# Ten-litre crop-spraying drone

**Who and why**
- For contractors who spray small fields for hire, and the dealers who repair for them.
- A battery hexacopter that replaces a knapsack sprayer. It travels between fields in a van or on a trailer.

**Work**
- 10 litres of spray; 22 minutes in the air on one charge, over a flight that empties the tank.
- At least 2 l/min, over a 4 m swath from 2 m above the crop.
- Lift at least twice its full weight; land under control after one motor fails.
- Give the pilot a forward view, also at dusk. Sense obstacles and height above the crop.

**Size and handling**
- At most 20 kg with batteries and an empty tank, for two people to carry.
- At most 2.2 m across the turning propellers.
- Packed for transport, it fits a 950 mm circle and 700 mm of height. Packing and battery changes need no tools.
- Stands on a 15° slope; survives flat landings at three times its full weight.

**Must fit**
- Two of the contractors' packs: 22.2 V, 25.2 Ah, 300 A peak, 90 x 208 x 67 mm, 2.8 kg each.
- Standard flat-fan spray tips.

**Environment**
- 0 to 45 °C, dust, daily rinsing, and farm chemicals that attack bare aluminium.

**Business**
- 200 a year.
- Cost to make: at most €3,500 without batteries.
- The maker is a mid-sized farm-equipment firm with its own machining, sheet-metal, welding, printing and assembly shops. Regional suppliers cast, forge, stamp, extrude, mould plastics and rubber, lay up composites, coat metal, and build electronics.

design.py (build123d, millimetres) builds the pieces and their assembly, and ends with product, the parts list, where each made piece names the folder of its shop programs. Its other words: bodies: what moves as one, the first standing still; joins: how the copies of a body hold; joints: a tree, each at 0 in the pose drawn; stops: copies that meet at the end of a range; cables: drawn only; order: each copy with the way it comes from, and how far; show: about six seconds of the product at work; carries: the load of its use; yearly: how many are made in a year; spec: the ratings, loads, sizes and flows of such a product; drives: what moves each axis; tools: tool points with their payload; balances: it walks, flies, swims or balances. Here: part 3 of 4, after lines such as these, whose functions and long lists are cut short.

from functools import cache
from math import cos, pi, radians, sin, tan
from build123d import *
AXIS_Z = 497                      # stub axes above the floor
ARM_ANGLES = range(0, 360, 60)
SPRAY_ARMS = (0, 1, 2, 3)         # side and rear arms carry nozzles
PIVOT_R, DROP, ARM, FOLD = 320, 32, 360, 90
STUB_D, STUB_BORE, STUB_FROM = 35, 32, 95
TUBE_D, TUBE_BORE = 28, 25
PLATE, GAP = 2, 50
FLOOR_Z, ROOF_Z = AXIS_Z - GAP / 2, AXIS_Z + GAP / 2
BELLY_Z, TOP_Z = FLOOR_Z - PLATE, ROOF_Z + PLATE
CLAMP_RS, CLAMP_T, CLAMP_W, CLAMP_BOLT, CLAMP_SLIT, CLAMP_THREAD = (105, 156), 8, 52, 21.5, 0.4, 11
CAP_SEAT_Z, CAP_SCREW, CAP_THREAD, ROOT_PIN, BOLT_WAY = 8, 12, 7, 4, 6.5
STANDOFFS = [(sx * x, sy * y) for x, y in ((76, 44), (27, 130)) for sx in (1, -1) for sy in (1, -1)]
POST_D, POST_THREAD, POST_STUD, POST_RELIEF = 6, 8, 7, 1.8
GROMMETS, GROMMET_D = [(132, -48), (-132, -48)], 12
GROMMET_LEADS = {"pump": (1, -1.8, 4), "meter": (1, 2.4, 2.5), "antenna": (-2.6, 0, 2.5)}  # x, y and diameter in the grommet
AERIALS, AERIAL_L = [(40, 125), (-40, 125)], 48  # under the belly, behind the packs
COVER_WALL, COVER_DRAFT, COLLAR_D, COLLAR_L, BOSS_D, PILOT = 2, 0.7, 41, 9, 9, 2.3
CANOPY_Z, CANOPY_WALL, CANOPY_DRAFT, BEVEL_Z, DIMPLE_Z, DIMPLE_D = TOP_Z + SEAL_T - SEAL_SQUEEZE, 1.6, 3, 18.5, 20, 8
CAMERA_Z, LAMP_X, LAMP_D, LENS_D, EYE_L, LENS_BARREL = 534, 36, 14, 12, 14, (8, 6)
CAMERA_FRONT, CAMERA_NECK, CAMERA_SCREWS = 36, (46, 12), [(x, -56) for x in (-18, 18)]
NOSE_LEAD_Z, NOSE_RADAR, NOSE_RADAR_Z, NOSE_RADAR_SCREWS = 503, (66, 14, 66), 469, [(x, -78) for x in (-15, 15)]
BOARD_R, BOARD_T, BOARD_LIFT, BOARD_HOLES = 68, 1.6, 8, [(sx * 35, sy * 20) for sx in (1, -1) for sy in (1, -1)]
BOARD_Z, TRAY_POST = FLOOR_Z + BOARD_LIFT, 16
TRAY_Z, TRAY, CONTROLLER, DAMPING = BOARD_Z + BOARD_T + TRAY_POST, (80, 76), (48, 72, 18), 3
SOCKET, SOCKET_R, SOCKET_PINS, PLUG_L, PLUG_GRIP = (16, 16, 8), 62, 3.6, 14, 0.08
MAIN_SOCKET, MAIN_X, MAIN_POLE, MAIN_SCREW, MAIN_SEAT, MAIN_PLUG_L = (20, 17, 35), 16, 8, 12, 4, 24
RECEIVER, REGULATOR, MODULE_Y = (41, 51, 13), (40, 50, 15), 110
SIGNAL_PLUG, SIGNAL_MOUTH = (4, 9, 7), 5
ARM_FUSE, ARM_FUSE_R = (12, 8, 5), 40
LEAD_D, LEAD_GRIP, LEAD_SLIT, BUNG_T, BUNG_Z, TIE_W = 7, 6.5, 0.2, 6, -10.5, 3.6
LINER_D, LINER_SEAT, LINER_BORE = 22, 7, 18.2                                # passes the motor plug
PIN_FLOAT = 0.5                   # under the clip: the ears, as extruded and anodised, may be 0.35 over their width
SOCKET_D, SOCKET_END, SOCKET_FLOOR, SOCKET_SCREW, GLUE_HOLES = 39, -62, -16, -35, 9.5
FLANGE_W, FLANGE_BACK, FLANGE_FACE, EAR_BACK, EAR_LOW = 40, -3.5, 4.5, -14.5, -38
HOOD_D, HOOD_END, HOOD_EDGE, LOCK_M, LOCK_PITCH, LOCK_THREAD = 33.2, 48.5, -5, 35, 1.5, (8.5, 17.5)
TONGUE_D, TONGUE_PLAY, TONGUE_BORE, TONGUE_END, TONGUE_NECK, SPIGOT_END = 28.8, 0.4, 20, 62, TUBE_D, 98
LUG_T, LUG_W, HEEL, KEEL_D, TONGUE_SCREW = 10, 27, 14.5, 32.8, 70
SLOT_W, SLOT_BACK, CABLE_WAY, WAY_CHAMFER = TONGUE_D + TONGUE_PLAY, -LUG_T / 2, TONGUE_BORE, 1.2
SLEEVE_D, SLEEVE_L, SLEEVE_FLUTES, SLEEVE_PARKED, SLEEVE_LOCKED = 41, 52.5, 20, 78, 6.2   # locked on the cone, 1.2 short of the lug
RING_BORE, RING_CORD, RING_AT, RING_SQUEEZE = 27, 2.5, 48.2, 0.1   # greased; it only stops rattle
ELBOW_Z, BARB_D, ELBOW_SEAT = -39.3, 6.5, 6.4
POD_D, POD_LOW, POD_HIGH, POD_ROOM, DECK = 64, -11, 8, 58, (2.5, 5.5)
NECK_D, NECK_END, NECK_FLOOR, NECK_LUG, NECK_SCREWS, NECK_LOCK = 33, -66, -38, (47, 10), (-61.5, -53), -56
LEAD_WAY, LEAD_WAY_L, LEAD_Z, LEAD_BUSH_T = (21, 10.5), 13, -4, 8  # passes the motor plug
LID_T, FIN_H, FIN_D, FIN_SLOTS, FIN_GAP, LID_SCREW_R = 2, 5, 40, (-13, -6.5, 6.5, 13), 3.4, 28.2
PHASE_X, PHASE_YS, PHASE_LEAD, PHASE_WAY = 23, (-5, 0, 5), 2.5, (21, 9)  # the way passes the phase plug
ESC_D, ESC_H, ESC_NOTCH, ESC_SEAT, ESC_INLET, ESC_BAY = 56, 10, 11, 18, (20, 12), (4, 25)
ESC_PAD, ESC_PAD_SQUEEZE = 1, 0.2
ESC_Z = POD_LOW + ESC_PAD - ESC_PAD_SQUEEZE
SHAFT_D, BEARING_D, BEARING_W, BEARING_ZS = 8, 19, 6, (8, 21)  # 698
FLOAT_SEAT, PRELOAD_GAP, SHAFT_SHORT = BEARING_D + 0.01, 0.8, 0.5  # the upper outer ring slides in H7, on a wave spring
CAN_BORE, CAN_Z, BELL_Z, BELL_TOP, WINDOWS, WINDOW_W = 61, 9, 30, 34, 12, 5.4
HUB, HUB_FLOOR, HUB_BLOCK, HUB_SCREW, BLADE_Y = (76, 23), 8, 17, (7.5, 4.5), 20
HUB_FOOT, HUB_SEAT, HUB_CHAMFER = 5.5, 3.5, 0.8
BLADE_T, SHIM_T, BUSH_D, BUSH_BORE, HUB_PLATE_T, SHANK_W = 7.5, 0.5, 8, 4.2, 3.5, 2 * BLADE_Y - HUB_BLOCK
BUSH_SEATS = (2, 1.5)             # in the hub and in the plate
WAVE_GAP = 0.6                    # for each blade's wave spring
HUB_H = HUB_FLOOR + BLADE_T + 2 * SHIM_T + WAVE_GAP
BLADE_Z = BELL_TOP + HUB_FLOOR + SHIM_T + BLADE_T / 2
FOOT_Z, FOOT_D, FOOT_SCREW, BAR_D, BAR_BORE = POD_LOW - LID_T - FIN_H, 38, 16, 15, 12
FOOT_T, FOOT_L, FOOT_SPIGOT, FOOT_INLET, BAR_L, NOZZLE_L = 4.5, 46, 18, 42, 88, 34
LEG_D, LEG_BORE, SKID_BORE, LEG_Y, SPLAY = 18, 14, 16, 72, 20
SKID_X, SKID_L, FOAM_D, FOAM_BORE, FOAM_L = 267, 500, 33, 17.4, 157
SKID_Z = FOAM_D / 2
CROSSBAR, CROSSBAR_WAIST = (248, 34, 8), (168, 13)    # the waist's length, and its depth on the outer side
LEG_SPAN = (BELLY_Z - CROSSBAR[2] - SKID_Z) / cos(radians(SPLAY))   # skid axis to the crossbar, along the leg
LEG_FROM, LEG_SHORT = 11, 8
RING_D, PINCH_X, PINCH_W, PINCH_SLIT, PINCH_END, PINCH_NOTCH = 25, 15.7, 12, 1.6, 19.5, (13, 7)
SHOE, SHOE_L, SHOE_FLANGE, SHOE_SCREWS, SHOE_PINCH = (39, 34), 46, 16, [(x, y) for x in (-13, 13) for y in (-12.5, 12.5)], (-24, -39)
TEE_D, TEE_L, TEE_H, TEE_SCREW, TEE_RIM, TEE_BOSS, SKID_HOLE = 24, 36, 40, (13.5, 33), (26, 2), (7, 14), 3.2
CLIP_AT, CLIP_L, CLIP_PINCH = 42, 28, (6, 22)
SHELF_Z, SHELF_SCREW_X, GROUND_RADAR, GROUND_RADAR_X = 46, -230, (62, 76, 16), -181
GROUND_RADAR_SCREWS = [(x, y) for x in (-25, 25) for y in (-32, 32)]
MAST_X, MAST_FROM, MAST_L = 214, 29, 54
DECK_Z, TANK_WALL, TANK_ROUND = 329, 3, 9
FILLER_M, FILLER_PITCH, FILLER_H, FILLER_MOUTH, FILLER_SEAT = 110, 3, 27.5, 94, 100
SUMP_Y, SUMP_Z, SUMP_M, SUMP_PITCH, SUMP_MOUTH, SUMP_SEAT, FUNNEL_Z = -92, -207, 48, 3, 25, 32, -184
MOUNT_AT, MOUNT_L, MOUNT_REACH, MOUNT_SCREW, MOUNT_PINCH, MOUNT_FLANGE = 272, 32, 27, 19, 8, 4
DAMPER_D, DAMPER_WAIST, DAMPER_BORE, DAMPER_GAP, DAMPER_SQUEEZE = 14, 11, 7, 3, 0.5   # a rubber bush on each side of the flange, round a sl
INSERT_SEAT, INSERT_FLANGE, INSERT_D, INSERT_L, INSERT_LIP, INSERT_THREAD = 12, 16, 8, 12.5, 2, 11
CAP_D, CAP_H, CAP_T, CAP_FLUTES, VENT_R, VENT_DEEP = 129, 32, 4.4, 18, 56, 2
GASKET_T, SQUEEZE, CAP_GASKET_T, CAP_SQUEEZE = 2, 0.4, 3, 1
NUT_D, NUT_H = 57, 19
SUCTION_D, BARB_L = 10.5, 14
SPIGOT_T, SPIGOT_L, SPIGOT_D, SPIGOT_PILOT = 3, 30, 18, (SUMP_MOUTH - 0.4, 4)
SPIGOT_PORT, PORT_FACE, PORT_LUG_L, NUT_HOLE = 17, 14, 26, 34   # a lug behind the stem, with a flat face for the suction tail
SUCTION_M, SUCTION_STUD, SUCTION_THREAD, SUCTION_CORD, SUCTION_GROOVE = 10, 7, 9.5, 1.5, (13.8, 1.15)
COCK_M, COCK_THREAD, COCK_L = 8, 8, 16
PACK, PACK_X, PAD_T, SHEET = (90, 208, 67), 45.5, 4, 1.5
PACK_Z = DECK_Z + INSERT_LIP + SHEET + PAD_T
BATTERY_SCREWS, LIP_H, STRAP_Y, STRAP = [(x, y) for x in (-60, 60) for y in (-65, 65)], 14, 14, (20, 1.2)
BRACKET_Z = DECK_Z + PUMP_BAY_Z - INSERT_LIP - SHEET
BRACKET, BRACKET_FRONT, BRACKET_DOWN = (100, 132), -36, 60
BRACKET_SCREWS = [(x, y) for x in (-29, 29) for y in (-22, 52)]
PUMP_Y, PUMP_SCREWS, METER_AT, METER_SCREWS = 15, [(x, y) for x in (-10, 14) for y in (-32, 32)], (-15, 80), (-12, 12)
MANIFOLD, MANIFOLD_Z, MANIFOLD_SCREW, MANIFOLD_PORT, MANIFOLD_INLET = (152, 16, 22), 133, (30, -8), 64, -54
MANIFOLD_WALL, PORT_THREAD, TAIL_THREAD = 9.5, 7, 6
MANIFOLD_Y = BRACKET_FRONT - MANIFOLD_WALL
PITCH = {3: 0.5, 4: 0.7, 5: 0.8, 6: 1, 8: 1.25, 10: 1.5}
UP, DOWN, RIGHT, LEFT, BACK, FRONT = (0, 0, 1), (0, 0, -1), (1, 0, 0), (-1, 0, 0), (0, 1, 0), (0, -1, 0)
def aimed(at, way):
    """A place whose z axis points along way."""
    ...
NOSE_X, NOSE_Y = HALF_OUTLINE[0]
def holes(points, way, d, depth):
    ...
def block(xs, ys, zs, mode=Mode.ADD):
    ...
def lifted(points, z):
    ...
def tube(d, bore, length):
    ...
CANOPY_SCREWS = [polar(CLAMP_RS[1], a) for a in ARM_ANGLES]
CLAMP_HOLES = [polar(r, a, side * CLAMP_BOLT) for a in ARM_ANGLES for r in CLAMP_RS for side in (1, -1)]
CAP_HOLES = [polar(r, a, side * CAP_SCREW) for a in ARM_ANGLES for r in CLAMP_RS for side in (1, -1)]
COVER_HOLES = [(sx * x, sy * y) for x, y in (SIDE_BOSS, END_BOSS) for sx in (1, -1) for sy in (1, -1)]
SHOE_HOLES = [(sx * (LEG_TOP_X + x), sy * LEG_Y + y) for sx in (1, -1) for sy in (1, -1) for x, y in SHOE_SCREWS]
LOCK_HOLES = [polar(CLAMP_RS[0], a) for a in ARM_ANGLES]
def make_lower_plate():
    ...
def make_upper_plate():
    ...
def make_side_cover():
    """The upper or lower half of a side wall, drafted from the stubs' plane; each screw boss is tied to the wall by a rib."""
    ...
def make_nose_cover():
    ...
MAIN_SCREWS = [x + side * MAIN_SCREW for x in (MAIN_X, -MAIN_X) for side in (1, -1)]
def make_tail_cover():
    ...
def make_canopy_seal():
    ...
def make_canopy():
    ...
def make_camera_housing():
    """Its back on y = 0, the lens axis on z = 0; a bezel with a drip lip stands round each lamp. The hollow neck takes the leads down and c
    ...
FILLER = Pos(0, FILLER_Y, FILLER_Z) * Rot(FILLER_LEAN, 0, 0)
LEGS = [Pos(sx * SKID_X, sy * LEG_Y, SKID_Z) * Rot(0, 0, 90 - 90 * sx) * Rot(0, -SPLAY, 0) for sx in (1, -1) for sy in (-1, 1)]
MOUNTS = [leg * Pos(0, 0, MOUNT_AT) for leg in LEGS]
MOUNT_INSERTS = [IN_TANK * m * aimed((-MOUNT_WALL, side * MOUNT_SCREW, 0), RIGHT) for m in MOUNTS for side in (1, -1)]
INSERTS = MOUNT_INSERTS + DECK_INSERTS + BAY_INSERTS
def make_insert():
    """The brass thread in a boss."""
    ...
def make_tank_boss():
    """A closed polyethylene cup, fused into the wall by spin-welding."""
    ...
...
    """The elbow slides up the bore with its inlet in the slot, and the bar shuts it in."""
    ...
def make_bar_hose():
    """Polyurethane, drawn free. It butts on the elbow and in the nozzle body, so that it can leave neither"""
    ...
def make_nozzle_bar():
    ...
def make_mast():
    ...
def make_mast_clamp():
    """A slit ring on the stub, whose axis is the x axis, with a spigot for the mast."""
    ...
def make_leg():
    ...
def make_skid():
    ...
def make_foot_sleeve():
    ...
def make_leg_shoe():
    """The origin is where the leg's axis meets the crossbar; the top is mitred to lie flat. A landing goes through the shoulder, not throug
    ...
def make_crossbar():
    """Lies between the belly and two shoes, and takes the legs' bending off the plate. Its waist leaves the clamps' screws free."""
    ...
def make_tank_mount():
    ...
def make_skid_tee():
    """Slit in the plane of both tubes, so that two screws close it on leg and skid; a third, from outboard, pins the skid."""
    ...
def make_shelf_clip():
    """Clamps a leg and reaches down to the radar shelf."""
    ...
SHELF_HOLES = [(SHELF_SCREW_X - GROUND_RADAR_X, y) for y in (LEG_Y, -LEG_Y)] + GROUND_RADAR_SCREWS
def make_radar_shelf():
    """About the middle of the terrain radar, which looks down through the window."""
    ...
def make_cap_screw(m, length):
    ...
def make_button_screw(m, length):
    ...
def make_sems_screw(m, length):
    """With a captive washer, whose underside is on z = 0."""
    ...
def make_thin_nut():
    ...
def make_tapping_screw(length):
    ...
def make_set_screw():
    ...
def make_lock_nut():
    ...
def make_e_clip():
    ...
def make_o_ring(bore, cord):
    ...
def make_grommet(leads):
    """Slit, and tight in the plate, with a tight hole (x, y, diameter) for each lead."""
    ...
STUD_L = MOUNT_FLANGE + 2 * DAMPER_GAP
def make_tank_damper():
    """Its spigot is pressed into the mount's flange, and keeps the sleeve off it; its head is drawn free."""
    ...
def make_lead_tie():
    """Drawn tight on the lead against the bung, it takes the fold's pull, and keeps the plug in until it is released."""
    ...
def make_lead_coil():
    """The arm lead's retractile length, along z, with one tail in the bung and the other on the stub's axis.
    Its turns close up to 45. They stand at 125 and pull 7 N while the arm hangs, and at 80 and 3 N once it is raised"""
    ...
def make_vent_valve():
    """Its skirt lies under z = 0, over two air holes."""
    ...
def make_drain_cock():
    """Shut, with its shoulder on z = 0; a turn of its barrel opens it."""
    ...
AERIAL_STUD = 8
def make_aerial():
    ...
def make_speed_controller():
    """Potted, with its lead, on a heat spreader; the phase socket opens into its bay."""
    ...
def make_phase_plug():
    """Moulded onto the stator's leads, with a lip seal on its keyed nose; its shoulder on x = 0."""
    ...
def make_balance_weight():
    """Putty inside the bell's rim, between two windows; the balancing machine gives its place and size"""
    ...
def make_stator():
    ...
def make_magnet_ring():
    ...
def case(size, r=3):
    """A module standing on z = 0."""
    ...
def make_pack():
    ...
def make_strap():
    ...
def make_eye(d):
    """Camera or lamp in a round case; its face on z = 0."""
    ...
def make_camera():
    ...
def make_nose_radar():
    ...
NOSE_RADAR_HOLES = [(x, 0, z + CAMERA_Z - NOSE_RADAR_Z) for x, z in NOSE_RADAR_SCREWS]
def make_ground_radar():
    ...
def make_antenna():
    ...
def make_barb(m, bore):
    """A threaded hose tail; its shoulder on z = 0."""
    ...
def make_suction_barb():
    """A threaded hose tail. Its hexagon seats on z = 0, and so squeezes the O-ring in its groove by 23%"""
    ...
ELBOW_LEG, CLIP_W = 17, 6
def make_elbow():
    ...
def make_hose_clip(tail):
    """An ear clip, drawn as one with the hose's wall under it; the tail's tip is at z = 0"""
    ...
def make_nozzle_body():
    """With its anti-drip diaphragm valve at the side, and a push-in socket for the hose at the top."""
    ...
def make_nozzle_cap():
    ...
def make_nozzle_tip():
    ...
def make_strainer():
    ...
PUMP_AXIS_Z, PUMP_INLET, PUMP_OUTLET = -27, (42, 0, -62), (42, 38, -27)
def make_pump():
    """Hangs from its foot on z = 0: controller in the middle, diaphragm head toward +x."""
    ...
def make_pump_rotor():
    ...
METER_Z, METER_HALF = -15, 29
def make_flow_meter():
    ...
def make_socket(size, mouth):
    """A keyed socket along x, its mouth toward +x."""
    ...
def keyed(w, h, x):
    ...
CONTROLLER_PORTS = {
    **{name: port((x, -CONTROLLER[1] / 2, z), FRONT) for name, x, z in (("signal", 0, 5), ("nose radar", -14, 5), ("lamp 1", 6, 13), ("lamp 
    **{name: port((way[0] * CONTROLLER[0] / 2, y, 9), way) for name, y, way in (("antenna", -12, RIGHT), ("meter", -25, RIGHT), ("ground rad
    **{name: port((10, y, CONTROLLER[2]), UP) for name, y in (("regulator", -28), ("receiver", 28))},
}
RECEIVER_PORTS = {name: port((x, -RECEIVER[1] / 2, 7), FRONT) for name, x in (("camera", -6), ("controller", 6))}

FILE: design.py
def ported_case(size, ports):
    """A module with keyed sockets."""
    with BuildPart() as p:
        add(case(size))
        for place in ports.values():
            extrude(place * keyed(SIGNAL_PLUG[1] - 2, SIGNAL_PLUG[2] - 2, 0), SIGNAL_MOUTH, dir=-Plane(place).x_dir, mode=Mode.SUBTRACT)
    return p.part


def make_main_socket():
    """Its flange lies behind the tail cover."""
    with BuildPart() as p:
        add(make_socket(MAIN_SOCKET, 7))
        Box(MAIN_SEAT, 2 * MAIN_SCREW + 7, MAIN_SOCKET[2])
        holes(MAIN_HOLES, LEFT, 3, MAIN_SEAT)
    return p.part


MAIN_HOLES = [(MAIN_SEAT / 2, side * MAIN_SCREW, 0) for side in (1, -1)]


def make_plug(size, mouth, length):
    """Its shoulder on x = 0."""
    with BuildPart() as p:
        block((0, length), (-size[1] / 2, size[1] / 2), (-size[2] / 2, size[2] / 2))
        extrude(keyed(size[1] - 2 + PLUG_GRIP, size[2] - 2 + PLUG_GRIP, 0), mouth, dir=LEFT)
    return p.part


# Places of the copies

def each(frames, *local):
    return [frame * place for frame in frames for place in local]


def down_at(points, z):
    """Screws put in from below: heads under z."""
    return [aimed(p, DOWN) for p in lifted(points, z)]


def up_at(points, z):
    return [Pos(x, y, z) for x, y in points]


HERE, ALONG_X, FLIPPED = Pos(), Rot(0, 90, 0), Rot(180, 0, 0)
RAYS = [Rot(0, 0, a) * Pos(0, 0, AXIS_Z) for a in ARM_ANGLES]
STUBS = each(RAYS, Pos(PIVOT_R, 0, 0))
ARMS = each(STUBS, Pos(0, 0, -DROP) * Rot(0, FOLD, 0) * Pos(0, 0, DROP))
PODS = each(ARMS, Pos(ARM, 0, 0))
BARS = each([PODS[k] for k in SPRAY_ARMS], Pos(0, 0, FOOT_Z))
PIVOTS = each(PODS, *up_at(BLADE_PIVOTS, 0))
BLADES = each(PIVOTS, Pos(0, 0, BLADE_Z) * Rot(0, 0, 180))
SHOES = each(LEGS, Pos(0, 0, LEG_SPAN))
TANK = Pos(0, 0, DECK_Z)
NOSE, CAMERA = Pos(0, NOSE_Y, AXIS_Z), Pos(0, NOSE_Y, CAMERA_Z)
CAP = TANK * FILLER * Pos(0, 0, CAP_SEAT)
SPIGOT = TANK * Pos(0, SUMP_Y, SUMP_Z - GASKET_T + SQUEEZE)
BATTERY = TANK * Pos(0, 0, INSERT_LIP)
PUMP, METER, MANIFOLD_AT = Pos(0, PUMP_Y, BRACKET_Z), Pos(*METER_AT, BRACKET_Z), Pos(0, MANIFOLD_Y, MANIFOLD_Z)
SHELF, MAST = Pos(GROUND_RADAR_X, 0, SHELF_Z), RAYS[0] * Pos(MAST_X, 0, 0)
SOCKETS = [Rot(0, 0, a) * Pos(SOCKET_R, 0, BOARD_Z + BOARD_T + SOCKET[2] / 2) for a in ARM_ANGLES]
MAINS = [Pos(x, -NOSE_Y - 1.5 * MAIN_SEAT, AXIS_Z) * Rot(0, 0, 90) for x in (MAIN_X, -MAIN_X)]
CONTROLLER_Z = TRAY_Z + PLATE + DAMPING
CANOPY = Pos(0, 0, CANOPY_Z)
BEARINGS = each(PODS, *[Pos(0, 0, z) for z in BEARING_ZS])
CLIPS = LEGS[2:]
ELBOWS = each([ARMS[k] for k in SPRAY_ARMS], Pos(0, 0, ELBOW_Z))
BAR_ELBOWS = each(BARS, Pos(0, 0, -FOOT_INLET) * Rot(0, 0, 180))
SUCTION = SPIGOT * aimed((0, PORT_FACE, -SPIGOT_PORT), BACK)
PORTS = each([MANIFOLD_AT], *[aimed((x, MANIFOLD_WALL, 0), BACK) for x in (MANIFOLD_PORT, -MANIFOLD_PORT)], Pos(MANIFOLD_INLET, 0, MANIFOLD_WALL))
END_PORTS = each([MANIFOLD_AT], aimed((MANIFOLD[0] / 2, 0, 0), RIGHT), aimed((-MANIFOLD[0] / 2, 0, 0), LEFT))
TIP = Pos(0, 0, BARB_L)
STUDS = each([TANK], *[insert * Pos(0, 0, INSERT_LIP) for insert in MOUNT_INSERTS])
CONTROLLER_AT, RECEIVER_AT = Pos(0, 0, CONTROLLER_Z), Pos(0, MODULE_Y, TOP_Z)
SIGNAL_PORTS = {name: unit * place for unit, ports in ((CONTROLLER_AT, CONTROLLER_PORTS), (RECEIVER_AT, RECEIVER_PORTS)) for name, place in ports.items()}

AT = {
    "Lower plate": [Pos(0, 0, BELLY_Z)],
    "Upper plate": [Pos(0, 0, ROOF_Z)],
    "Side cover": [ray * half for half in (FLIPPED, HERE) for ray in (RAYS[0], RAYS[3])],
    "Nose cover": [NOSE],
    "Tail cover": [Rot(0, 0, 180) * NOSE],
    "Cover screw": down_at(COVER_HOLES, BELLY_Z) + up_at(COVER_HOLES, TOP_Z),
    "Clamp saddle": each(RAYS, *[Pos(r, 0, 0) * FLIPPED for r in CLAMP_RS]),
    "Clamp cap": each(RAYS, *[Pos(r, 0, 0) for r in CLAMP_RS]),
    "Clamp bolt": up_at(CLAMP_HOLES, AXIS_Z + CAP_SEAT_Z),
    "Cap screw": up_at(CAP_HOLES, TOP_Z),
    "Saddle screw": down_at(CLAMP_HOLES, BELLY_Z),
    "Stub lock screw": down_at(LOCK_HOLES, BELLY_Z) + up_at(LOCK_HOLES, TOP_Z),
    "Standoff": up_at(STANDOFFS, FLOOR_Z),
    "Standoff screw": down_at(STANDOFFS, BELLY_Z) + up_at(STANDOFFS, TOP_Z),
    "Grommet": up_at(GROMMETS[:1], BELLY_Z),
    "Radar grommet": up_at(GROMMETS[1:], BELLY_Z),
    "Canopy seal": [Pos(0, 0, TOP_Z)],
    "Canopy post": up_at(CANOPY_SCREWS, TOP_Z),
    "Canopy": [CANOPY],
    "Canopy screw": each([CANOPY], *up_at(CANOPY_SCREWS, DIMPLE_Z)),
    "Board spacer": up_at(BOARD_HOLES, FLOOR_Z),
    "Power board": [Pos(0, 0, BOARD_Z)],
    "Arm fuse": [Rot(0, 0, a) * Pos(ARM_FUSE_R, 0, BOARD_Z + BOARD_T) for a in ARM_ANGLES],
    "Board screw": down_at(BOARD_HOLES, BELLY_Z),
    "Tray post": up_at(BOARD_HOLES, BOARD_Z + BOARD_T),
    "Controller tray": [Pos(0, 0, TRAY_Z)],
    "Tray screw": up_at(BOARD_HOLES, TRAY_Z + PLATE),
    "Damping pad": [Pos(0, 0, TRAY_Z + PLATE)],
    "Flight controller": [CONTROLLER_AT],
    "Receiver": [RECEIVER_AT],
    "Signal plug": list(SIGNAL_PORTS.values()),
    "Aerial": up_at(AERIALS, BELLY_Z),
    "Aerial nut": up_at(AERIALS, FLOOR_Z),
    "Regulator": [Pos(0, -MODULE_Y, TOP_Z)],
    "Motor socket": SOCKETS,
    "Motor plug": each(SOCKETS, Pos(SOCKET[0] / 2, 0, 0)),
    "Battery socket": MAINS,
    "Battery plug": each(MAINS, Pos(MAIN_SOCKET[0] / 2, 0, 0)),
    "Battery socket screw": [aimed((x, -NOSE_Y, AXIS_Z), BACK) for x in MAIN_SCREWS],
    "Camera housing": [CAMERA],
    "Housing screw": [CAMERA * aimed((x, COVER_WALL, z), BACK) for x, z in CAMERA_SCREWS],
    "Camera": [CAMERA * aimed((0, -CAMERA_FRONT, 0), FRONT)],
    "Lamp": [CAMERA * aimed((x, -CAMERA_FRONT, 0), FRONT) for x in (LAMP_X, -LAMP_X)],
    "Obstacle radar": [Pos(0, NOSE_Y - CAMERA_NECK[1], NOSE_RADAR_Z)],
    "Obstacle radar screw": [CAMERA * aimed((x, 0, z), BACK) for x, z in NOSE_RADAR_SCREWS],
    "Mast clamp": [MAST],
    "Mast screw": [MAST * Pos(0, -24, 5)],
    "Mast nut": [MAST * aimed((0, -24, -5), DOWN)],
    "Mast": [MAST * Pos(0, 0, MAST_FROM)],

    "Antenna": [MAST * Pos(0, 0, MAST_FROM + MAST_L)],
    "Stub tube": each(RAYS, Pos(STUB_FROM, 0, 0)),
    "Stub bung": each(RAYS, Pos(STUB_FROM, 0, 0) * ALONG_X),
    "Lead tie": each(RAYS, Plane((STUB_FROM - TIE_W, 0, BUNG_Z), x_dir=UP, z_dir=RIGHT).location),
    "Lead coil": each(RAYS, ALONG_X),
    "Hinge socket": STUBS,
    "Lead liner": each(STUBS, aimed((SLOT_BACK - LINER_SEAT, 0, 0), RIGHT)) + each(ARMS, aimed((LINER_SEAT - LUG_T / 2, 0, 0), LEFT)),
    "Socket screw": each(STUBS, *[aimed((SOCKET_SCREW, way[1] * (STUB_BORE / 2 + 4), 0), way) for way in SIDEWAYS]),
    "Hinge pin": each(STUBS, aimed((0, -FLANGE_W / 2, -DROP), BACK)),
    "Hinge washer": each(ARMS, *[aimed((0, way[1] * LUG_W / 2, -DROP), way) for way in SIDEWAYS]),
    "Pin clip": each(STUBS, Plane((0, FLANGE_W / 2 + PIN_FLOAT + 0.02, -DROP), x_dir=UP, z_dir=BACK).location),
    "Hose elbow": ELBOWS,
    "Elbow clip": each(ELBOWS, Pos(0, 0, -ELBOW_LEG) * FLIPPED, Pos(ELBOW_LEG, 0, 0) * ALONG_X),
    "Hinge tongue": ARMS,
    "Arm tube": each(ARMS, Pos(TONGUE_END, 0, 0)),
    "Tongue screw": each(ARMS, *[aimed((TONGUE_SCREW, way[1] * (TUBE_D / 2 - 0.2), 0), way) for way in SIDEWAYS]),
    "Lock sleeve": each(ARMS, Pos(SLEEVE_PARKED, 0, 0) * ALONG_X),
    "Sleeve ring": each(ARMS, Pos(SLEEVE_PARKED + RING_AT, 0, 0) * ALONG_X),
    "Motor pod": PODS,
    "Lead bush": each(PODS, Plane((NECK_FLOOR, 0, LEAD_Z), x_dir=BACK, z_dir=RIGHT).location),
    "Phase bush": each(PODS, Pos(PHASE_X, 0, DECK[0]) * Rot(0, 0, 90)),
    "Phase plug": each(PODS, Pos(ESC_BAY[0], 0, ESC_Z + ESC_H / 2)),
    "Neck screw": each(PODS, *up_at(NECK_PINCH, NECK_LUG[1] / 2)),
    "Pod lock screw": each(PODS, aimed((NECK_LOCK, 0, -NECK_D / 2), DOWN)),
    "Pod lid": each(PODS, Pos(0, 0, POD_LOW)),
    "Lid screw": each(PODS, *down_at(LID_SCREWS, POD_LOW - LID_T)),
    "Speed controller": each(PODS, Pos(0, 0, ESC_Z)),
    "Thermal pad": each(PODS, Pos(0, 0, ESC_Z - ESC_PAD)),
    "Motor base": PODS,
    "Base screw": each(PODS, *down_at(BASE_SCREWS, DECK[0])),
    "Stator": PODS,
    "Bearing outer": BEARINGS,
    "Bearing inner": BEARINGS,
    "Bearing spacer": each(PODS, Pos(0, 0, BEARING_ZS[0] + BEARING_W)),
    "Preload spring": each(PODS, Pos(0, 0, BEARING_ZS[1] - PRELOAD_GAP)),
    "Magnet ring": PODS,
    "Motor bell": PODS,
    "Balance weight": each(PODS, Rot(0, 0, 90 / WINDOWS)),
    "Motor shaft": PODS,
    "Shaft washer": each(PODS, Pos(0, 0, BEARING_ZS[0] - 1)),
    "Shaft screw": each(PODS, aimed((0, 0, BEARING_ZS[0] - 1), DOWN)),
    "Propeller hub": each(PODS, Pos(0, 0, BELL_TOP)),
    "Hub screw": each(PODS, *up_at(HUB_SCREWS, BELL_TOP + HUB_SEAT)),
    "Hub plate": each(PODS, Pos(0, 0, BELL_TOP + HUB_H)),
    "Blade bush": each(PIVOTS, Pos(0, 0, BELL_TOP + HUB_FLOOR - BUSH_SEATS[0])),
    "Blade washer": each(PIVOTS, Pos(0, 0, BELL_TOP + HUB_FLOOR), Pos(0, 0, BLADE_Z + BLADE_T / 2)),
    "Wave washer": each(PIVOTS, Pos(0, 0, BLADE_Z + BLADE_T / 2 + SHIM_T)),
    "Blade bolt": each(PIVOTS, Pos(0, 0, BELL_TOP + HUB_H + HUB_PLATE_T)),
    "CW blade": [b for i, b in enumerate(BLADES) if i // 2 % 2 == 0],
    "CCW blade": [b for i, b in enumerate(BLADES) if i // 2 % 2 == 1],
    "Nozzle foot": BARS,
    "Foot screw": each(BARS, *down_at(FOOT_SCREWS, -FOOT_T)),
    "Bar elbow": BAR_ELBOWS,
    "Bar clip": each(BAR_ELBOWS, Pos(ELBOW_LEG, 0, 0) * ALONG_X),
    "Bar hose": each(BARS, Pos(0, 0, BAR_HOSE[0])),
    "Nozzle bar": each(BARS, Pos(0, 0, -FOOT_L - BAR_L)),
    "Nozzle body": each(BARS, Pos(0, 0, -FOOT_L - BAR_L)),
    "Nozzle cap": each(BARS, Pos(0, 0, -FOOT_L - BAR_L - NOZZLE_L)),
    "Nozzle tip": each(BARS, Pos(0, 0, -FOOT_L - BAR_L - NOZZLE_L - 12)),
    "Crossbar": [Rot(0, 0, a) * Pos(0, LEG_Y, BELLY_Z - CROSSBAR[2]) for a in (0, 180)],
    "Leg shoe": SHOES,
    "Shoe screw": up_at(SHOE_HOLES, FLOOR_Z),
    "Shoe pinch screw": each(SHOES, *[aimed((PINCH_X, -PINCH_W / 2, z), FRONT) for z in SHOE_PINCH]),
    "Leg": each(LEGS, Pos(0, 0, LEG_FROM)),
    "Skid tee": LEGS,
    "Tee screw": each(LEGS, *[aimed((5, side * TEE_SCREW[0], TEE_SCREW[1]), RIGHT) for side in (1, -1)]),
    "Tee nut": each(LEGS, *[aimed((-5, side * TEE_SCREW[0], TEE_SCREW[1]), LEFT) for side in (1, -1)]),
    "Skid": each((LEGS[0], LEGS[3]), Pos(0, LEG_Y - SKID_L / 2, 0) * Rot(-90, 0, 0)),
    "Skid screw": each(LEGS, aimed((TEE_BOSS[1], 0, 0), RIGHT)),
    "Foot sleeve": [aimed((x, way[1] * (SKID_L / 2 - FOAM_L), SKID_Z), way) for x in (SKID_X, -SKID_X) for way in SIDEWAYS],
    "Shelf clip": CLIPS,
    "Clip screw": each(CLIPS, *[aimed((PINCH_X, -PINCH_W / 2, CLIP_AT + z), FRONT) for z in CLIP_PINCH]),
    "Clip nut": each(CLIPS, *[aimed((PINCH_X, PINCH_W / 2, CLIP_AT + z), BACK) for z in CLIP_PINCH]),
    "Radar shelf": [SHELF],
    "Shelf screw": each([SHELF], *down_at(SHELF_HOLES[:2], 0)),
    "Terrain radar": [SHELF * Pos(0, 0, PLATE)],
    "Terrain radar screw": each([SHELF], *down_at(GROUND_RADAR_SCREWS, 0)),
    "Tank": [TANK],
    "Filler neck": [TANK * FILLER],
    "Outlet boss": [TANK * Pos(0, SUMP_Y, SUMP_Z)],
    "Tank boss": each([TANK], *INSERTS),
    "Tank insert": each([TANK], *INSERTS),
    "Tank damper": each(STUDS, Pos(0, 0, DAMPER_GAP) * FLIPPED, Pos(0, 0, DAMPER_GAP + MOUNT_FLANGE)),
    "Damper sleeve": STUDS,
    "Mount washer": each(STUDS, Pos(0, 0, STUD_L)),
    "Tank mount": MOUNTS,
    "Mount screw": each(STUDS, Pos(0, 0, STUD_L + 1)),
    "Mount pinch screw": each(MOUNTS, *[aimed((PINCH_X, -PINCH_W / 2, z), FRONT) for z in (MOUNT_PINCH, -MOUNT_PINCH)]),
    "Filler cap": [CAP],
    "Vent pad": [CAP * Rot(0, 0, a - 90) * Pos(0, 0, CAP_H - VENT_DEEP) for a in VENT_ANGLES],
    "Vent valve": each([CAP], *up_at(VALVES, CAP_IN)),
    "Cap gasket": [CAP * Pos(0, 0, CAP_IN - CAP_GASKET_T)],
    "Cap tether": [TANK * FILLER],
    "Outlet gasket": [SPIGOT],
    "Outlet spigot": [SPIGOT],
    "Drain cock": [SPIGOT * Pos(0, 0, -SPIGOT_L)],
    "Strainer": [SPIGOT * Pos(0, 0, -1.5)],
    "Outlet nut": [SPIGOT * Pos(0, 0, -SPIGOT_T - 3)],
    "Suction barb": [SUCTION],
    "Suction ring": [SUCTION * Pos(0, 0, SUCTION_GROOVE[1] / 2)],
    "Suction clip": [SUCTION * TIP, PUMP * aimed(PUMP_INLET, DOWN)],
    "Battery tray": [BATTERY],
    "Battery tray screw": each([BATTERY], *up_at(BATTERY_SCREWS, SHEET)),
    "Battery pad": [BATTERY * Pos(0, 0, SHEET)],
    "Battery": [Pos(x, 0, PACK_Z) for x in (PACK_X, -PACK_X)],
    "Battery strap": [BATTERY * Pos(0, y, 0) for y in (STRAP_Y, -STRAP_Y)],
    "Pump bracket": [Pos(0, 0, BRACKET_Z)],
    "Bracket screw": down_at(BRACKET_SCREWS, BRACKET_Z),
    "Pump": [PUMP],
    "Pump rotor": [PUMP],
    "Flow meter": [METER],
    "Pump screw": up_at(PUMP_HOLES + METER_HOLES, BRACKET_Z + SHEET),
    "Manifold": [MANIFOLD_AT],
    "Manifold screw": [aimed((x, BRACKET_FRONT + SHEET, MANIFOLD_Z + z), BACK) for x, z in MANIFOLD_HOLES],
    "Manifold barb": PORTS,
    "End barb": END_PORTS,
    "Manifold clip": each(PORTS + END_PORTS, TIP),
    "Pump clip": [PUMP * aimed(PUMP_OUTLET, BACK), *[METER * aimed((way[0] * METER_HALF, 0, METER_Z), way) for way in (RIGHT, LEFT)]],
}


def placed(name, piece):
    return [place * piece for place in AT[name]]


if __name__ == "__main__":
    assembly = Compound(children=[
        *placed("Lower plate", make_lower_plate()),  # Lower plate
        *placed("Upper plate", make_upper_plate()),  # Upper plate
        *placed("Side cover", make_side_cover()),  # Side cover
        *placed("Nose cover", make_nose_cover()),  # Nose cover
        *placed("Tail cover", make_tail_cover()),  # Tail cover
        *placed("Cover screw", make_tapping_screw(9.5)),  # Cover screw
        *placed("Clamp saddle", make_clamp_saddle()),  # Clamp saddle
        *placed("Clamp cap", make_clamp_cap()),  # Clamp cap
        *placed("Clamp bolt", make_cap_screw(3, 16)),  # Clamp bolt
        *placed("Cap screw", make_button_screw(3, 8)),  # Cap screw
        *placed("Saddle screw", make_button_screw(3, 8)),  # Saddle screw
        *placed("Stub lock screw", make_sems_screw(4, 12)),  # Stub lock screw
        *placed("Standoff", make_standoff()),  # Standoff
        *placed("Standoff screw", make_button_screw(3, 8)),  # Standoff screw
        *placed("Grommet", make_grommet(GROMMET_LEADS.values())),  # Grommet
        *placed("Radar grommet", make_grommet([(0, 0, 3)])),  # Radar grommet
        *placed("Canopy seal", make_canopy_seal()),  # Canopy seal
        *placed("Canopy post", make_canopy_post()),  # Canopy post
        *placed("Canopy", make_canopy()),  # Canopy
        *placed("Canopy screw", make_button_screw(3, 8)),  # Canopy screw
        *placed("Board spacer", tube(6, 3.2, BOARD_LIFT)),  # Board spacer
        *placed("Power board", make_power_board()),  # Power board
        *placed("Arm fuse", case(ARM_FUSE, 1)),  # Arm fuse
        *placed("Board screw", make_button_screw(3, 18)),  # Board screw
        *placed("Tray post", make_tray_post()),  # Tray post
        *placed("Controller tray", make_controller_tray()),  # Controller tray
        *placed("Tray screw", make_button_screw(3, 8)),  # Tray screw
        *placed("Damping pad", make_damping_pad()),  # Damping pad
        *placed("Flight controller", ported_case(CONTROLLER, CONTROLLER_PORTS)),  # Flight controller
        *placed("Receiver", ported_case(RECEIVER, RECEIVER_PORTS)),  # Receiver
        *placed("Signal plug", make_plug(SIGNAL_PLUG, SIGNAL_MOUTH, SIGNAL_PLUG[0])),  # Signal plug
        *placed("Aerial", make_aerial()),  # Aerial
        *placed("Aerial nut", make_thin_nut()),  # Aerial nut
        *placed("Regulator", case(REGULATOR)),  # Regulator
        *placed("Motor socket", make_socket(SOCKET, 7)),  # Motor socket
        *placed("Motor plug", make_plug(SOCKET, 7, PLUG_L)),  # Motor plug
        *placed("Battery socket", make_main_socket()),  # Battery socket
        *placed("Battery plug", make_plug(MAIN_SOCKET, 7, MAIN_PLUG_L)),  # Battery plug
        *placed("Battery socket screw", make_button_screw(3, 8)),  # Battery socket screw
        *placed("Camera housing", make_camera_housing()),  # Camera housing
        *placed("Housing screw", make_tapping_screw(9.5)),  # Housing screw
        *placed("Camera", make_camera()),  # Camera
        *placed("Lamp", make_eye(LAMP_D)),  # Lamp
        *placed("Obstacle radar", make_nose_radar()),  # Obstacle radar
        *placed("Obstacle radar screw", make_button_screw(3, 18)),  # Obstacle radar screw
        *placed("Mast clamp", make_mast_clamp()),  # Mast clamp
        *placed("Mast screw", make_cap_screw(3, 16)),  # Mast screw
        *placed("Mast nut", make_lock_nut()),  # Mast nut
        *placed("Mast", make_mast()),  # Mast
        *placed("Antenna", make_antenna()),  # Antenna
        *placed("Stub tube", make_stub_tube()),  # Stub tube
        *placed("Stub bung", make_stub_bung()),  # Stub bung
        *placed("Lead tie", make_lead_tie()),  # Lead tie
        *placed("Lead coil", make_lead_coil()),  # Lead coil
        *placed("Hinge socket", make_hinge_socket()),  # Hinge socket
        *placed("Lead liner", make_lead_liner()),  # Lead liner
        *placed("Socket screw", make_set_screw()),  # Socket screw
        *placed("Hinge pin", make_hinge_pin()),  # Hinge pin
        *placed("Hinge washer", tube(10, 5.3, 1)),  # Hinge washer
        *placed("Pin clip", make_e_clip()),  # Pin clip
        *placed("Hose elbow", make_elbow()),  # Hose elbow
        *placed("Elbow clip", make_hose_clip(BARB_D)),  # Elbow clip
        *placed("Hinge tongue", make_hinge_tongue()),  # Hinge tongue
        *placed("Arm tube", make_arm_tube()),  # Arm tube
        *placed("Tongue screw", make_set_screw()),  # Tongue screw
        *placed("Lock sleeve", make_lock_sleeve()),  # Lock sleeve
        *placed("Sleeve ring", make_o_ring(RING_BORE, RING_CORD)),  # Sleeve ring
        *placed("Motor pod", make_motor_pod()),  # Motor pod
        *placed("Lead bush", make_lead_bush()),  # Lead bush
        *placed("Phase bush", make_phase_bush()),  # Phase bush
        *placed("Phase plug", make_phase_plug()),  # Phase plug
        *placed("Neck screw", make_cap_screw(3, 10)),  # Neck screw
        *placed("Pod lock screw", make_button_screw(3, 4)),  # Pod lock screw
        *placed("Pod lid", make_pod_lid()),  # Pod lid
        *placed("Lid screw", make_button_screw(3, 8)),  # Lid screw
        *placed("Speed controller", make_speed_controller()),  # Speed controller
        *placed("Thermal pad", make_thermal_pad()),  # Thermal pad
        *placed("Motor base", make_motor_base()),  # Motor base
        *placed("Base screw", make_button_screw(3, 6)),  # Base screw
        *placed("Stator", make_stator()),  # Stator
        *placed("Bearing outer", tube(BEARING_D, 12.2, BEARING_W)),  # Bearing outer
        *placed("Bearing inner", tube(11.5, SHAFT_D, BEARING_W)),  # Bearing inner
        *placed("Bearing spacer", tube(11, SHAFT_D + 0.1, BEARING_ZS[1] - BEARING_ZS[0] - BEARING_W)),  # Bearing spacer
        *placed("Preload spring", tube(BEARING_D - 0.2, 15.8, PRELOAD_GAP)),  # Preload spring
        *placed("Magnet ring", make_magnet_ring()),  # Magnet ring
        *placed("Motor bell", make_motor_bell()),  # Motor bell
        *placed("Balance weight", make_balance_weight()),  # Balance weight
        *placed("Motor shaft", make_motor_shaft()),  # Motor shaft
        *placed("Shaft washer", tube(10, 5.3, 1)),  # Shaft washer
        *placed("Shaft screw", make_button_screw(5, 8)),  # Shaft screw
        *placed("Propeller hub", make_propeller_hub()),  # Propeller hub
        *placed("Hub screw", make_cap_screw(3, 8)),  # Hub screw
        *placed("Hub plate", make_hub_plate()),  # Hub plate
        *placed("Blade bush", make_blade_bush()),  # Blade bush
        *placed("Blade washer", tube(SHANK_W - 3, BUSH_D + 0.2, SHIM_T)),  # Blade washer
        *placed("Wave washer", tube(16, BUSH_D + 0.4, WAVE_GAP + 0.2)),  # Wave washer
        *placed("Blade bolt", make_button_screw(4, 20)),  # Blade bolt
        *placed("CW blade", make_cw_blade()),  # CW blade
        *placed("CCW blade", make_ccw_blade()),  # CCW blade
        *placed("Nozzle foot", make_nozzle_foot()),  # Nozzle foot
        *placed("Foot screw", make_button_screw(3, 10)),  # Foot screw
        *placed("Bar elbow", make_elbow()),  # Bar elbow
        *placed("Bar hose", make_bar_hose()),  # Bar hose
        *placed("Bar clip", make_hose_clip(BARB_D)),  # Bar clip
        *placed("Nozzle bar", make_nozzle_bar()),  # Nozzle bar
        *placed("Nozzle body", make_nozzle_body()),  # Nozzle body
        *placed("Nozzle cap", make_nozzle_cap()),  # Nozzle cap
        *placed("Nozzle tip", make_nozzle_tip()),  # Nozzle tip
        *placed("Crossbar", make_crossbar()),  # Crossbar
        *placed("Leg shoe", make_leg_shoe()),  # Leg shoe
        *placed("Shoe screw", make_button_screw(4, 16)),  # Shoe screw
        *placed("Shoe pinch screw", make_cap_screw(3, 12)),  # Shoe pinch screw
        *placed("Leg", make_leg()),  # Leg
        *placed("Skid tee", make_skid_tee()),  # Skid tee
        *placed("Tee screw", make_cap_screw(3, 16)),  # Tee screw
        *placed("Tee nut", make_lock_nut()),  # Tee nut
        *placed("Skid", make_skid()),  # Skid
        *placed("Skid screw", make_tapping_screw(9.5)),  # Skid screw
        *placed("Foot sleeve", make_foot_sleeve()),  # Foot sleeve
        *placed("Shelf clip", make_shelf_clip()),  # Shelf clip
        *placed("Clip screw", make_cap_screw(3, 18)),  # Clip screw
        *placed("Clip nut", make_lock_nut()),  # Clip nut
        *placed("Radar shelf", make_radar_shelf()),  # Radar shelf
        *placed("Shelf screw", make_tapping_screw(9.5)),  # Shelf screw
        *placed("Terrain radar", make_ground_radar()),  # Terrain radar
        *placed("Terrain radar screw", make_button_screw(3, 8)),  # Terrain radar screw
        *placed("Tank", make_tank()),  # Tank
        *placed("Filler neck", make_filler_neck()),  # Filler neck
        *placed("Outlet boss", make_outlet_boss()),  # Outlet boss
        *placed("Tank boss", make_tank_boss()),  # Tank boss
        *placed("Tank insert", make_insert()),  # Tank insert
        *placed("Tank damper", make_tank_damper()),  # Tank damper
        *placed("Damper sleeve", tube(DAMPER_BORE, 5.3, STUD_L)),  # Damper sleeve
        *placed("Mount washer", tube(DAMPER_D + 1, 5.3, 1)),  # Mount washer
        *placed("Tank mount", make_tank_mount()),  # Tank mount
        *placed("Mount screw", make_button_screw(5, 20)),  # Mount screw
        *placed("Mount pinch screw", make_cap_screw(3, 12)),  # Mount pinch screw
        *placed("Filler cap", make_filler_cap()),  # Filler cap
        *placed("Vent pad", make_vent_pad()),  # Vent pad
        *placed("Vent valve", make_vent_valve()),  # Vent valve
        *placed("Cap gasket", make_cap_gasket()),  # Cap gasket
        *placed("Cap tether", make_cap_tether()),  # Cap tether
        *placed("Outlet gasket", make_outlet_gasket()),  # Outlet gasket
        *placed("Outlet spigot", make_outlet_spigot()),  # Outlet spigot
        *placed("Drain cock", make_drain_cock()),  # Drain cock
        *placed("Strainer", make_strainer()),  # Strainer
        *placed("Outlet nut", make_outlet_nut()),  # Outlet nut
        *placed("Suction barb", make_suction_barb()),  # Suction barb
        *placed("Suction ring", make_o_ring(SUCTION_M, SUCTION_CORD)),  # Suction ring
        *placed("Suction clip", make_hose_clip(SUCTION_D)),  # Suction clip
        *placed("Battery tray", make_battery_tray()),  # Battery tray
        *placed("Battery tray screw", make_button_screw(5, 10)),  # Battery tray screw
        *placed("Battery pad", make_battery_pad()),  # Battery pad
        *placed("Battery", make_pack()),  # Battery
        *placed("Battery strap", make_strap()),  # Battery strap
        *placed("Pump bracket", make_pump_bracket()),  # Pump bracket
        *placed("Bracket screw", make_button_screw(5, 10)),  # Bracket screw
        *placed("Pump", make_pump()),  # Pump
        *placed("Pump rotor", make_pump_rotor()),  # Pump rotor
        *placed("Flow meter", make_flow_meter()),  # Flow meter
        *placed("Pump screw", make_button_screw(3, 6)),  # Pump screw
        *placed("Manifold", make_manifold()),  # Manifold
        *placed("Manifold screw", make_button_screw(3, 8)),  # Manifold screw
        *placed("Manifold barb", make_barb(6, 3.5)),  # Manifold barb
        *placed("End barb", make_barb(8, 4.2)),  # End barb
        *placed("Manifold clip", make_hose_clip(BARB_D)),  # Manifold clip
        *placed("Pump clip", make_hose_clip(BARB_D)),  # Pump clip
    ])


# Pieces

CARBON, ALLOY = "phenolic laminate", "aluminium 6061-T6"
WEAVE, ANODISED, BLACK, GREY, NATURAL = "#3a3a3c plastic", "#2b2b2c anodised aluminium", "#232324 plastic", "#434344 plastic", "#e4e2d8 plastic"
PUMP_UNIT = "diaphragm pump 5 l/min, 3.5 bar, with 4.5 bar bypass in its head, brushless motor 48 V 60 W and controller"


def made(folder, material, finish, **more):
    return {"folder": folder, "material": material, "finish": finish, **more}


def bought(name, **more):
    return {"bought": name, **more}


def rounded(v):
    return [round(c, 4) for c in v]


def spot(place, local=(0, 0, 0)):
    return rounded((place * Pos(*local)).position)


def heading(place, local=UP):
    return rounded(((place * Pos(*local)).position - place.position).normalized())


def thread(male, d, start, end, pitch=None):
    return {"male": male, "d": d, "pitch": pitch or PITCH[d], "from": rounded(start), "to": rounded(end)}


def blind(points, way, m, depth):
    return [thread(False, m, p, Vector(p) + Vector(way) * depth) for p in points]


PIECES = {
    "Lower plate": made("lower_plate", CARBON, WEAVE),
    "Upper plate": made("upper_plate", CARBON, WEAVE),
    "Side cover": made("side_cover", "PC-ABS V0", BLACK),
    "Nose cover": made("nose_cover", "PA12", BLACK),
    "Tail cover": made("tail_cover", "PA12", BLACK),
    "Cover screw": bought("TAPPING 2.9x9.5", finish="blackened steel"),
    "Clamp saddle": made("clamp_saddle", ALLOY, ANODISED),
    "Clamp cap": made("clamp_cap", ALLOY, ANODISED, threads=[thread(False, ROOT_PIN, (0, 0, STUB_D / 2), (0, 0, GAP / 2))]),
    "Clamp bolt": bought("ISO4762 M3x16", finish="blackened steel"),
    "Cap screw": bought("ISO7380 M3x8", finish="blackened steel"),
    "Saddle screw": bought("ISO7380 M3x8", finish="blackened steel"),
    "Stub lock screw": bought("button head screw M4x12 with captive washer", finish="blackened steel", material="steel", grams=1.9, threads=[thread(True, 4, (0, 0, 0), (0, 0, -11.2))]),
    "Standoff": made("standoff", ALLOY, ANODISED),
    "Standoff screw": bought("ISO7380 M3x8", finish="blackened steel"),
    "Grommet": bought("slit rubber grommet 12 for three leads", finish="black rubber", material="rubber", grams=0.8),
    "Radar grommet": bought("slit rubber grommet 12 x 3", finish="black rubber", material="rubber", grams=0.8),
    "Canopy seal": made("canopy_seal", "foam", "black rubber"),
    "Canopy post": made("canopy_post", ALLOY, ANODISED, threads=[thread(True, ROOT_PIN, (0, 0, -POST_STUD), (0, 0, -POST_RELIEF))]),
    "Canopy": made("canopy", "ABS", "#1f1f20 paint"),
    "Canopy screw": bought("ISO7380 M3x8", finish="blackened steel"),
    "Board spacer": bought("nylon spacer 6 x 3.2 x 8", finish=NATURAL, material="PA6", grams=0.2),
    "Power board": made("power_board", "FR4", "black plastic"),
    "Arm fuse": bought("surface-mount fuse 60 A, fast, 75 V dc", finish=NATURAL, material="ceramic", grams=2),
    "Board screw": bought("ISO7380 M3x18", finish="blackened steel"),
    "Tray post": made("tray_post", ALLOY, ANODISED),
    "Controller tray": made("controller_tray", CARBON, WEAVE),
    "Tray screw": bought("ISO7380 M3x8", finish="blackened steel"),
    "Damping pad": made("damping_pad", "foam", "black rubber"),
    "Flight controller": bought("flight controller 5 V 3 W with gyroscopes, accelerometers and barometer", finish="aluminium", material="aluminium", grams=90),
    "Receiver": bought("radio air unit 2.4 GHz: 12-channel receiver with telemetry and video transmitter, 5 V 2 W", finish=BLACK, material="ABS", grams=22),
    "Signal plug": bought("keyed signal plug, 1.25 pitch", finish=NATURAL, material="PA6", grams=0.4),
    "Aerial": bought("stub aerial 2.4 GHz with M6 stud and coaxial lead", finish=BLACK, material="ABS", grams=6, threads=[thread(True, 6, (0, 0, 0), (0, 0, AERIAL_STUD))]),
    "Aerial nut": bought("ISO4035 M6"),

    "Regulator": bought("power module 60 V to 5 V 3 A and 12 V 3 A, with voltage sensing", finish=BLACK, material="aluminium", grams=45),
    "Motor socket": bought("XT60I board socket 60 A with signal pin", finish="#e2a52e plastic", material="PA6", grams=5),
    "Motor plug": bought("XT60I cable plug 60 A with signal pin", finish="#e2a52e plastic", material="PA6", grams=5),
    "Battery socket": bought("anti-spark panel socket, two 8 mm poles, 110 A steady, 300 A peak", finish="#e2a52e plastic", material="PA6", grams=26, threads=blind(MAIN_HOLES, LEFT, 3, MAIN_SEAT)),
    "Battery plug": bought("anti-spark cable plug, two 8 mm poles, 110 A steady, 300 A peak", finish="#e2a52e plastic", material="PA6", grams=26),
    "Battery socket screw": bought("ISO7380 M3x8", finish="blackened steel"),
    "Camera housing": made("camera_housing", "PA12", GREY),
    "Housing screw": bought("TAPPING 2.9x9.5", finish="blackened steel"),
    "Camera": bought("bullet camera 5 V 1 W, 12 mm", finish="#d8d8d2 plastic", material="aluminium", grams=6),
    "Lamp": bought("LED spot 12 V 1 W, 14 mm", finish="#f2f2ec plastic", material="aluminium", grams=6),
    "Obstacle radar": bought("obstacle radar 24 GHz 12 V 2 W", finish="#5c5c5c plastic", material="PC", grams=85, threads=blind(NOSE_RADAR_HOLES, FRONT, 3, 7)),
    "Obstacle radar screw": bought("ISO7380 M3x18", finish="blackened steel"),
    "Mast clamp": made("mast_clamp", "PA12", BLACK),
    "Mast screw": bought("ISO4762 M3x16", finish="blackened steel"),
    "Mast nut": bought("ISO10511 M3", finish="blackened steel"),
    "Mast": made("mast", CARBON, WEAVE),
    "Antenna": bought("satellite antenna with compass, 5 V 0.5 W", finish=BLACK, material="ABS", grams=40),
    "Stub tube": made("stub_tube", CARBON, WEAVE),
    "Stub bung": made("stub_bung", "rubber EPDM", "black rubber"),
    "Lead tie": bought("releasable cable tie 3.6", finish=BLACK, material="PA6", grams=0.3, flexible=True),
    "Lead coil": bought("retractile cord, polyurethane, two 12 AWG cores and a signal pair, 7 across, 6 turns 28 across", finish="black rubber", material="TPU", grams=45),
    "Lead liner": made("lead_liner", "acetal (POM)", BLACK),
    "Hinge socket": made("hinge_socket", ALLOY, ANODISED, threads=[thread(True, LOCK_M, (LOCK_THREAD[0], 0, 0), (LOCK_THREAD[1], 0, 0), LOCK_PITCH)]),
    "Socket screw": bought("ISO4026 M3x4", finish="blackened steel"),
    "Hinge pin": made("hinge_pin", "stainless steel 303", "stainless steel"),
    "Hinge washer": bought("NYLON M5", finish=BLACK),
    "Pin clip": bought("DIN6799 4", finish="blackened steel"),
    "Hose elbow": bought("barbed elbow for 8 mm hose", finish=BLACK, material="acetal (POM)", grams=1.5),
    "Elbow clip": bought("ear clip 9.5 for hose", finish="stainless steel", material="stainless steel 304", grams=1),
    "Hinge tongue": made("hinge_tongue", ALLOY, ANODISED),
    "Arm tube": made("arm_tube", CARBON, WEAVE),
    "Tongue screw": bought("ISO4026 M3x4", finish="blackened steel"),
    "Lock sleeve": made("lock_sleeve", ALLOY, ANODISED, threads=[thread(False, LOCK_M, *[(0, 0, z) for z in SLEEVE_THREAD], LOCK_PITCH)]),
    "Sleeve ring": bought("ORING 27x2.5"),
    "Motor pod": made("motor_pod", ALLOY, ANODISED),
    "Lead bush": made("lead_bush", "rubber EPDM", "black rubber"),
    "Phase bush": made("phase_bush", "rubber EPDM", "black rubber"),
    "Phase plug": bought("sealed, keyed cable plug, three 3.5 mm poles, 60 A, IP67", finish="#e2a52e plastic", material="PA6", grams=5),
    "Neck screw": bought("ISO4762 M3x10", finish="blackened steel"),
    "Pod lock screw": bought("ISO7380 M3x4", finish="blackened steel"),
    "Pod lid": made("pod_lid", ALLOY, ANODISED),
    "Lid screw": bought("ISO7380 M3x8", finish="blackened steel"),
    "Speed controller": bought("round sensorless speed controller 12S, potted to IP67, 30 A steady, 60 A peak, supply current limited to 48 A", finish=BLACK, material="aluminium", grams=44),
    "Thermal pad": made("thermal_pad", "silicone", GREY),
    "Motor base": made("motor_base", ALLOY, ANODISED),
    "Base screw": bought("ISO7380 M3x6", finish="blackened steel"),
    "Stator": bought("frameless outrunner motor 56 x 15, 24 slots, 28 magnets, 180 rpm/V, 44.4 V 2000 W", finish="copper", material="steel", grams=200),
    "Bearing outer": bought("BEARING 698"),
    "Bearing inner": bought("BEARING 698"),
    "Bearing spacer": bought("ground spacer sleeve 11 x 8.1 x 7", finish="stainless steel", material="stainless steel 304", grams=2.4),
    "Preload spring": bought("bearing wave washer for a 19 bore, free height 1.6, 25 N at 0.8", finish="stainless steel", material="stainless spring steel 301", grams=0.2),
    "Magnet ring": bought("frameless outrunner motor 56 x 15, 24 slots, 28 magnets, 180 rpm/V, 44.4 V 2000 W", finish="blackened steel", material="steel", grams=88),
    "Motor bell": made("motor_bell", ALLOY, ANODISED),
    "Balance weight": bought("epoxy balancing putty", finish="#3a5f9e plastic", material="resin", grams=0.1),
    "Motor shaft": made("motor_shaft", "stainless steel 303", "stainless steel"),
    "Shaft washer": bought("ISO7089 M5"),
    "Shaft screw": bought("ISO7380 M5x8", finish="blackened steel"),
    "Propeller hub": made("propeller_hub", ALLOY, ANODISED),
    "Hub screw": bought("ISO4762 M3x8", finish="blackened steel"),
    "Hub plate": made("hub_plate", ALLOY, ANODISED),
    "Blade bush": made("blade_bush", "stainless steel 303", "stainless steel"),
    "Blade washer": bought("nylon shim washer 20 x 8.2 x 0.5", finish=BLACK, material="PA6", grams=0.15),
    "Wave washer": bought("wave spring washer 16 x 8.4, free height 1.8, 40 N at 0.6", finish="blackened steel", material="stainless spring steel 301", grams=0.25, flexible=True),
    "Blade bolt": bought("ISO7380 M4x20", finish="blackened steel"),
    "CW blade": made("cw_blade", "PA6-GF30", BLACK),
    "CCW blade": made("ccw_blade", "PA6-GF30", BLACK),
    "Nozzle foot": made("nozzle_foot", ALLOY, ANODISED),
    "Foot screw": bought("ISO7380 M3x10", finish="blackened steel"),
    "Bar elbow": bought("barbed elbow for 8 mm hose", finish=BLACK, material="acetal (POM)", grams=1.5),
    "Bar hose": made("bar_hose", "TPU", NATURAL),
    "Bar clip": bought("ear clip 9.5 for hose", finish="stainless steel", material="stainless steel 304", grams=1),
    "Nozzle bar": made("nozzle_bar", CARBON, WEAVE),
    "Nozzle body": bought("nozzle body with anti-drip diaphragm valve and 8 mm push-in inlet", finish=BLACK, material="PA6", grams=24, threads=[thread(True, 17, (0, 0, -NOZZLE_L), (0, 0, -NOZZLE_L - 12), 1.5)]),
    "Nozzle cap": bought("winged nozzle cap", finish="#e2a52e plastic", material="PP", grams=5, threads=[thread(False, 17, (0, 0, 0), (0, 0, -12), 1.5)]),
    "Nozzle tip": bought("flat fan spray tip 110-015", finish=BLACK, material="acetal (POM)", grams=2),
    "Crossbar": made("crossbar", ALLOY, ANODISED),
    "Leg shoe": made("leg_shoe", ALLOY, ANODISED),
    "Shoe screw": bought("ISO7380 M4x16", finish="blackened steel"),
    "Shoe pinch screw": bought("ISO4762 M3x12", finish="blackened steel"),
    "Leg": made("leg", ALLOY, ANODISED),
    "Skid tee": made("skid_tee", "PA12", BLACK),
    "Tee screw": bought("ISO4762 M3x16", finish="blackened steel"),
    "Tee nut": bought("ISO10511 M3", finish="blackened steel"),
    "Skid": made("skid", ALLOY, ANODISED),
    "Skid screw": bought("TAPPING 2.9x9.5", finish="blackened steel", material="stainless steel 304"),
    "Foot sleeve": made("foot_sleeve", "foam", "black rubber"),
    "Shelf clip": made("shelf_clip", "PA12", BLACK),
    "Clip screw": bought("ISO4762 M3x18", finish="blackened steel"),
    "Clip nut": bought("ISO10511 M3", finish="blackened steel"),
    "Radar shelf": made("radar_shelf", CARBON, WEAVE),
    "Shelf screw": bought("TAPPING 2.9x9.5", finish="blackened steel"),
    "Terrain radar": bought("terrain radar 24 GHz 12 V 2 W", finish=GREY, material="PC", grams=90, threads=blind(lifted(GROUND_RADAR_SCREWS, 0), UP, 3, 7)),
    "Terrain radar screw": bought("ISO7380 M3x8", finish="blackened steel"),
    "Tank": made("tank", "HDPE", NATURAL),
    "Filler neck": made("filler_neck", "HDPE", NATURAL, threads=[thread(True, FILLER_M, (0, 0, 5), (0, 0, FILLER_H - 2), FILLER_PITCH)]),
    "Outlet boss": made("outlet_boss", "HDPE", NATURAL, threads=[thread(True, SUMP_M, (0, 0, 2), (0, 0, 13), SUMP_PITCH)]),
    "Tank boss": bought("blind spin-weld boss 12 with M5 brass insert", finish=NATURAL, material="HDPE", grams=1.1),
    "Tank insert": bought("blind spin-weld boss 12 with M5 brass insert", finish="brass", material="brass", grams=3.5, threads=blind([(0, 0, INSERT_LIP)], DOWN, 5, INSERT_THREAD)),
    "Tank damper": bought("rubber top-hat mounting bush 14 x 11 x 7", finish="black rubber", material="rubber EPDM", grams=0.6),
    "Damper sleeve": bought("spacer sleeve 7 x 5.3 x 10", finish="stainless steel", material="stainless steel 304", grams=1.3),
    "Mount washer": bought("large washer 15 x 5.3 x 1", finish="blackened steel", material="stainless steel 304", grams=1),
    "Tank mount": made("tank_mount", ALLOY, ANODISED),
    "Mount screw": bought("ISO7380 M5x20", finish="blackened steel"),
    "Mount pinch screw": bought("ISO4762 M3x12", finish="blackened steel"),
    "Filler cap": made("filler_cap", "HDPE", NATURAL, threads=[thread(False, FILLER_M, (0, 0, 0), (0, 0, CAP_IN - 8), FILLER_PITCH)]),
    "Vent pad": made("vent_pad", "foam", GREY),
    "Vent valve": bought("umbrella check valve 13, opens at 5 mbar", finish="black rubber", material="rubber FKM", grams=0.25),
    "Cap gasket": made("cap_gasket", "foam", "black rubber"),
    "Cap tether": made("cap_tether", "rubber EPDM", GREY),
    "Outlet gasket": made("outlet_gasket", "rubber EPDM", "black rubber"),
    "Outlet spigot": made("outlet_spigot", "acetal (POM)", NATURAL),
    "Drain cock": bought("twist-open drain cock M8", finish=NATURAL, material="PP", grams=2.5, threads=[thread(True, COCK_M, (0, 0, 0), (0, 0, TAIL_THREAD))]),
    "Strainer": bought("suction strainer, 50 mesh", finish="stainless steel", material="stainless steel 304", grams=6),
    "Outlet nut": made("outlet_nut", "acetal (POM)", BLACK, threads=[thread(False, SUMP_M, (0, 0, 9), (0, 0, NUT_H), SUMP_PITCH)]),
    "Suction barb": bought("hose tail M10 for 12 mm hose, with O-ring groove", finish="stainless steel", material="stainless steel 316", grams=11,
                           threads=[thread(True, SUCTION_M, (0, 0, 0), (0, 0, -SUCTION_STUD))]),
    "Suction ring": bought("ORING 10x1.5", material="rubber FKM"),
    "Suction clip": bought("ear clip 13.5 for hose", finish="stainless steel", material="stainless steel 304", grams=1.6),
    "Battery tray": made("battery_tray", "aluminium 5052-H32", ANODISED),
    "Battery tray screw": bought("ISO7380 M5x10", finish="blackened steel"),
    "Battery pad": made("battery_pad", "foam", "black rubber"),
    "Battery": bought("lithium-ion pouch pack 6S 22.2 V 25.2 Ah, 300 A peak, with protection board, fuse and thermistor", finish="#1e1e1e plastic", material="ABS", grams=2800),
    "Battery strap": bought("hook-and-loop strap 20 mm", finish="#1e1e1e plastic", material="fabric", grams=12, flexible=True),
    "Pump bracket": made("pump_bracket", "aluminium 5052-H32", ANODISED),
    "Bracket screw": bought("ISO7380 M5x10", finish="blackened steel"),
    "Pump": bought(PUMP_UNIT, finish=BLACK, material="PA6", grams=318, threads=blind(lifted(PUMP_SCREWS, 0), DOWN, 3, 6)),
    "Pump rotor": bought(PUMP_UNIT, finish=ANODISED, material="steel", grams=70),
    "Flow meter": bought("turbine flow meter 5 V, 0.3 to 6 l/min", finish=NATURAL, material="acetal (POM)", grams=35, threads=blind([(x, 0, 0) for x in METER_SCREWS], DOWN, 3, 7)),
    "Pump screw": bought("ISO7380 M3x6", finish="blackened steel"),
    "Manifold": made("manifold", "acetal (POM)", "#a4a4a0 plastic"),
    "Manifold screw": bought("ISO7380 M3x8", finish="blackened steel"),
    "Manifold barb": bought("hose tail M6 for 8 mm hose", finish="stainless steel", material="stainless steel 316", grams=3.8, threads=[thread(True, 6, (0, 0, 0), (0, 0, -TAIL_THREAD))]),
    "End barb": bought("hose tail M8 for 8 mm hose", finish="stainless steel", material="stainless steel 316", grams=5, threads=[thread(True, 8, (0, 0, 0), (0, 0, -TAIL_THREAD))]),
    "Manifold clip": bought("ear clip 9.5 for hose", finish="stainless steel", material="stainless steel 304", grams=1),
    "Pump clip": bought("ear clip 9.5 for hose", finish="stainless steel", material="stainless steel 304", grams=1),
}


# Bodies and joints. Arms count from 1 at +x, counter-clockwise; they are raised and lowered by hand.

SIX = range(6)


def every(*names):
    return [f"{name}-{i + 1}" for name in names for i in range(len(AT[name]))]


def share(k, *names, among=6):
    """The copies that belong to the k-th of several like units."""
    return [c for name in names for c in every(name)[k * len(AT[name]) // among:(k + 1) * len(AT[name]) // among]]


def one(k, name):
    return f"{name}-{k + 1}"


def blade(k, side):
    return one(k // 2 * 2 + side, "CCW blade" if k % 2 else "CW blade")


def place_of(copy):
    name, _, number = copy.rpartition("-")
    return AT[name][int(number) - 1]


ARM_PARTS = ("Hinge tongue", "Hinge washer", "Arm tube", "Tongue screw", "Motor pod", "Lead bush", "Phase bush", "Neck screw", "Pod lock screw", "Pod lid", "Lid screw", "Speed controller",
             "Thermal pad", "Motor base", "Base screw", "Stator", "Phase plug", "Bearing outer", "Preload spring")
BAR_PARTS = ("Hose elbow", "Elbow clip", "Nozzle foot", "Foot screw", "Bar elbow", "Bar clip", "Bar hose", "Nozzle bar", "Nozzle body", "Nozzle cap", "Nozzle tip")
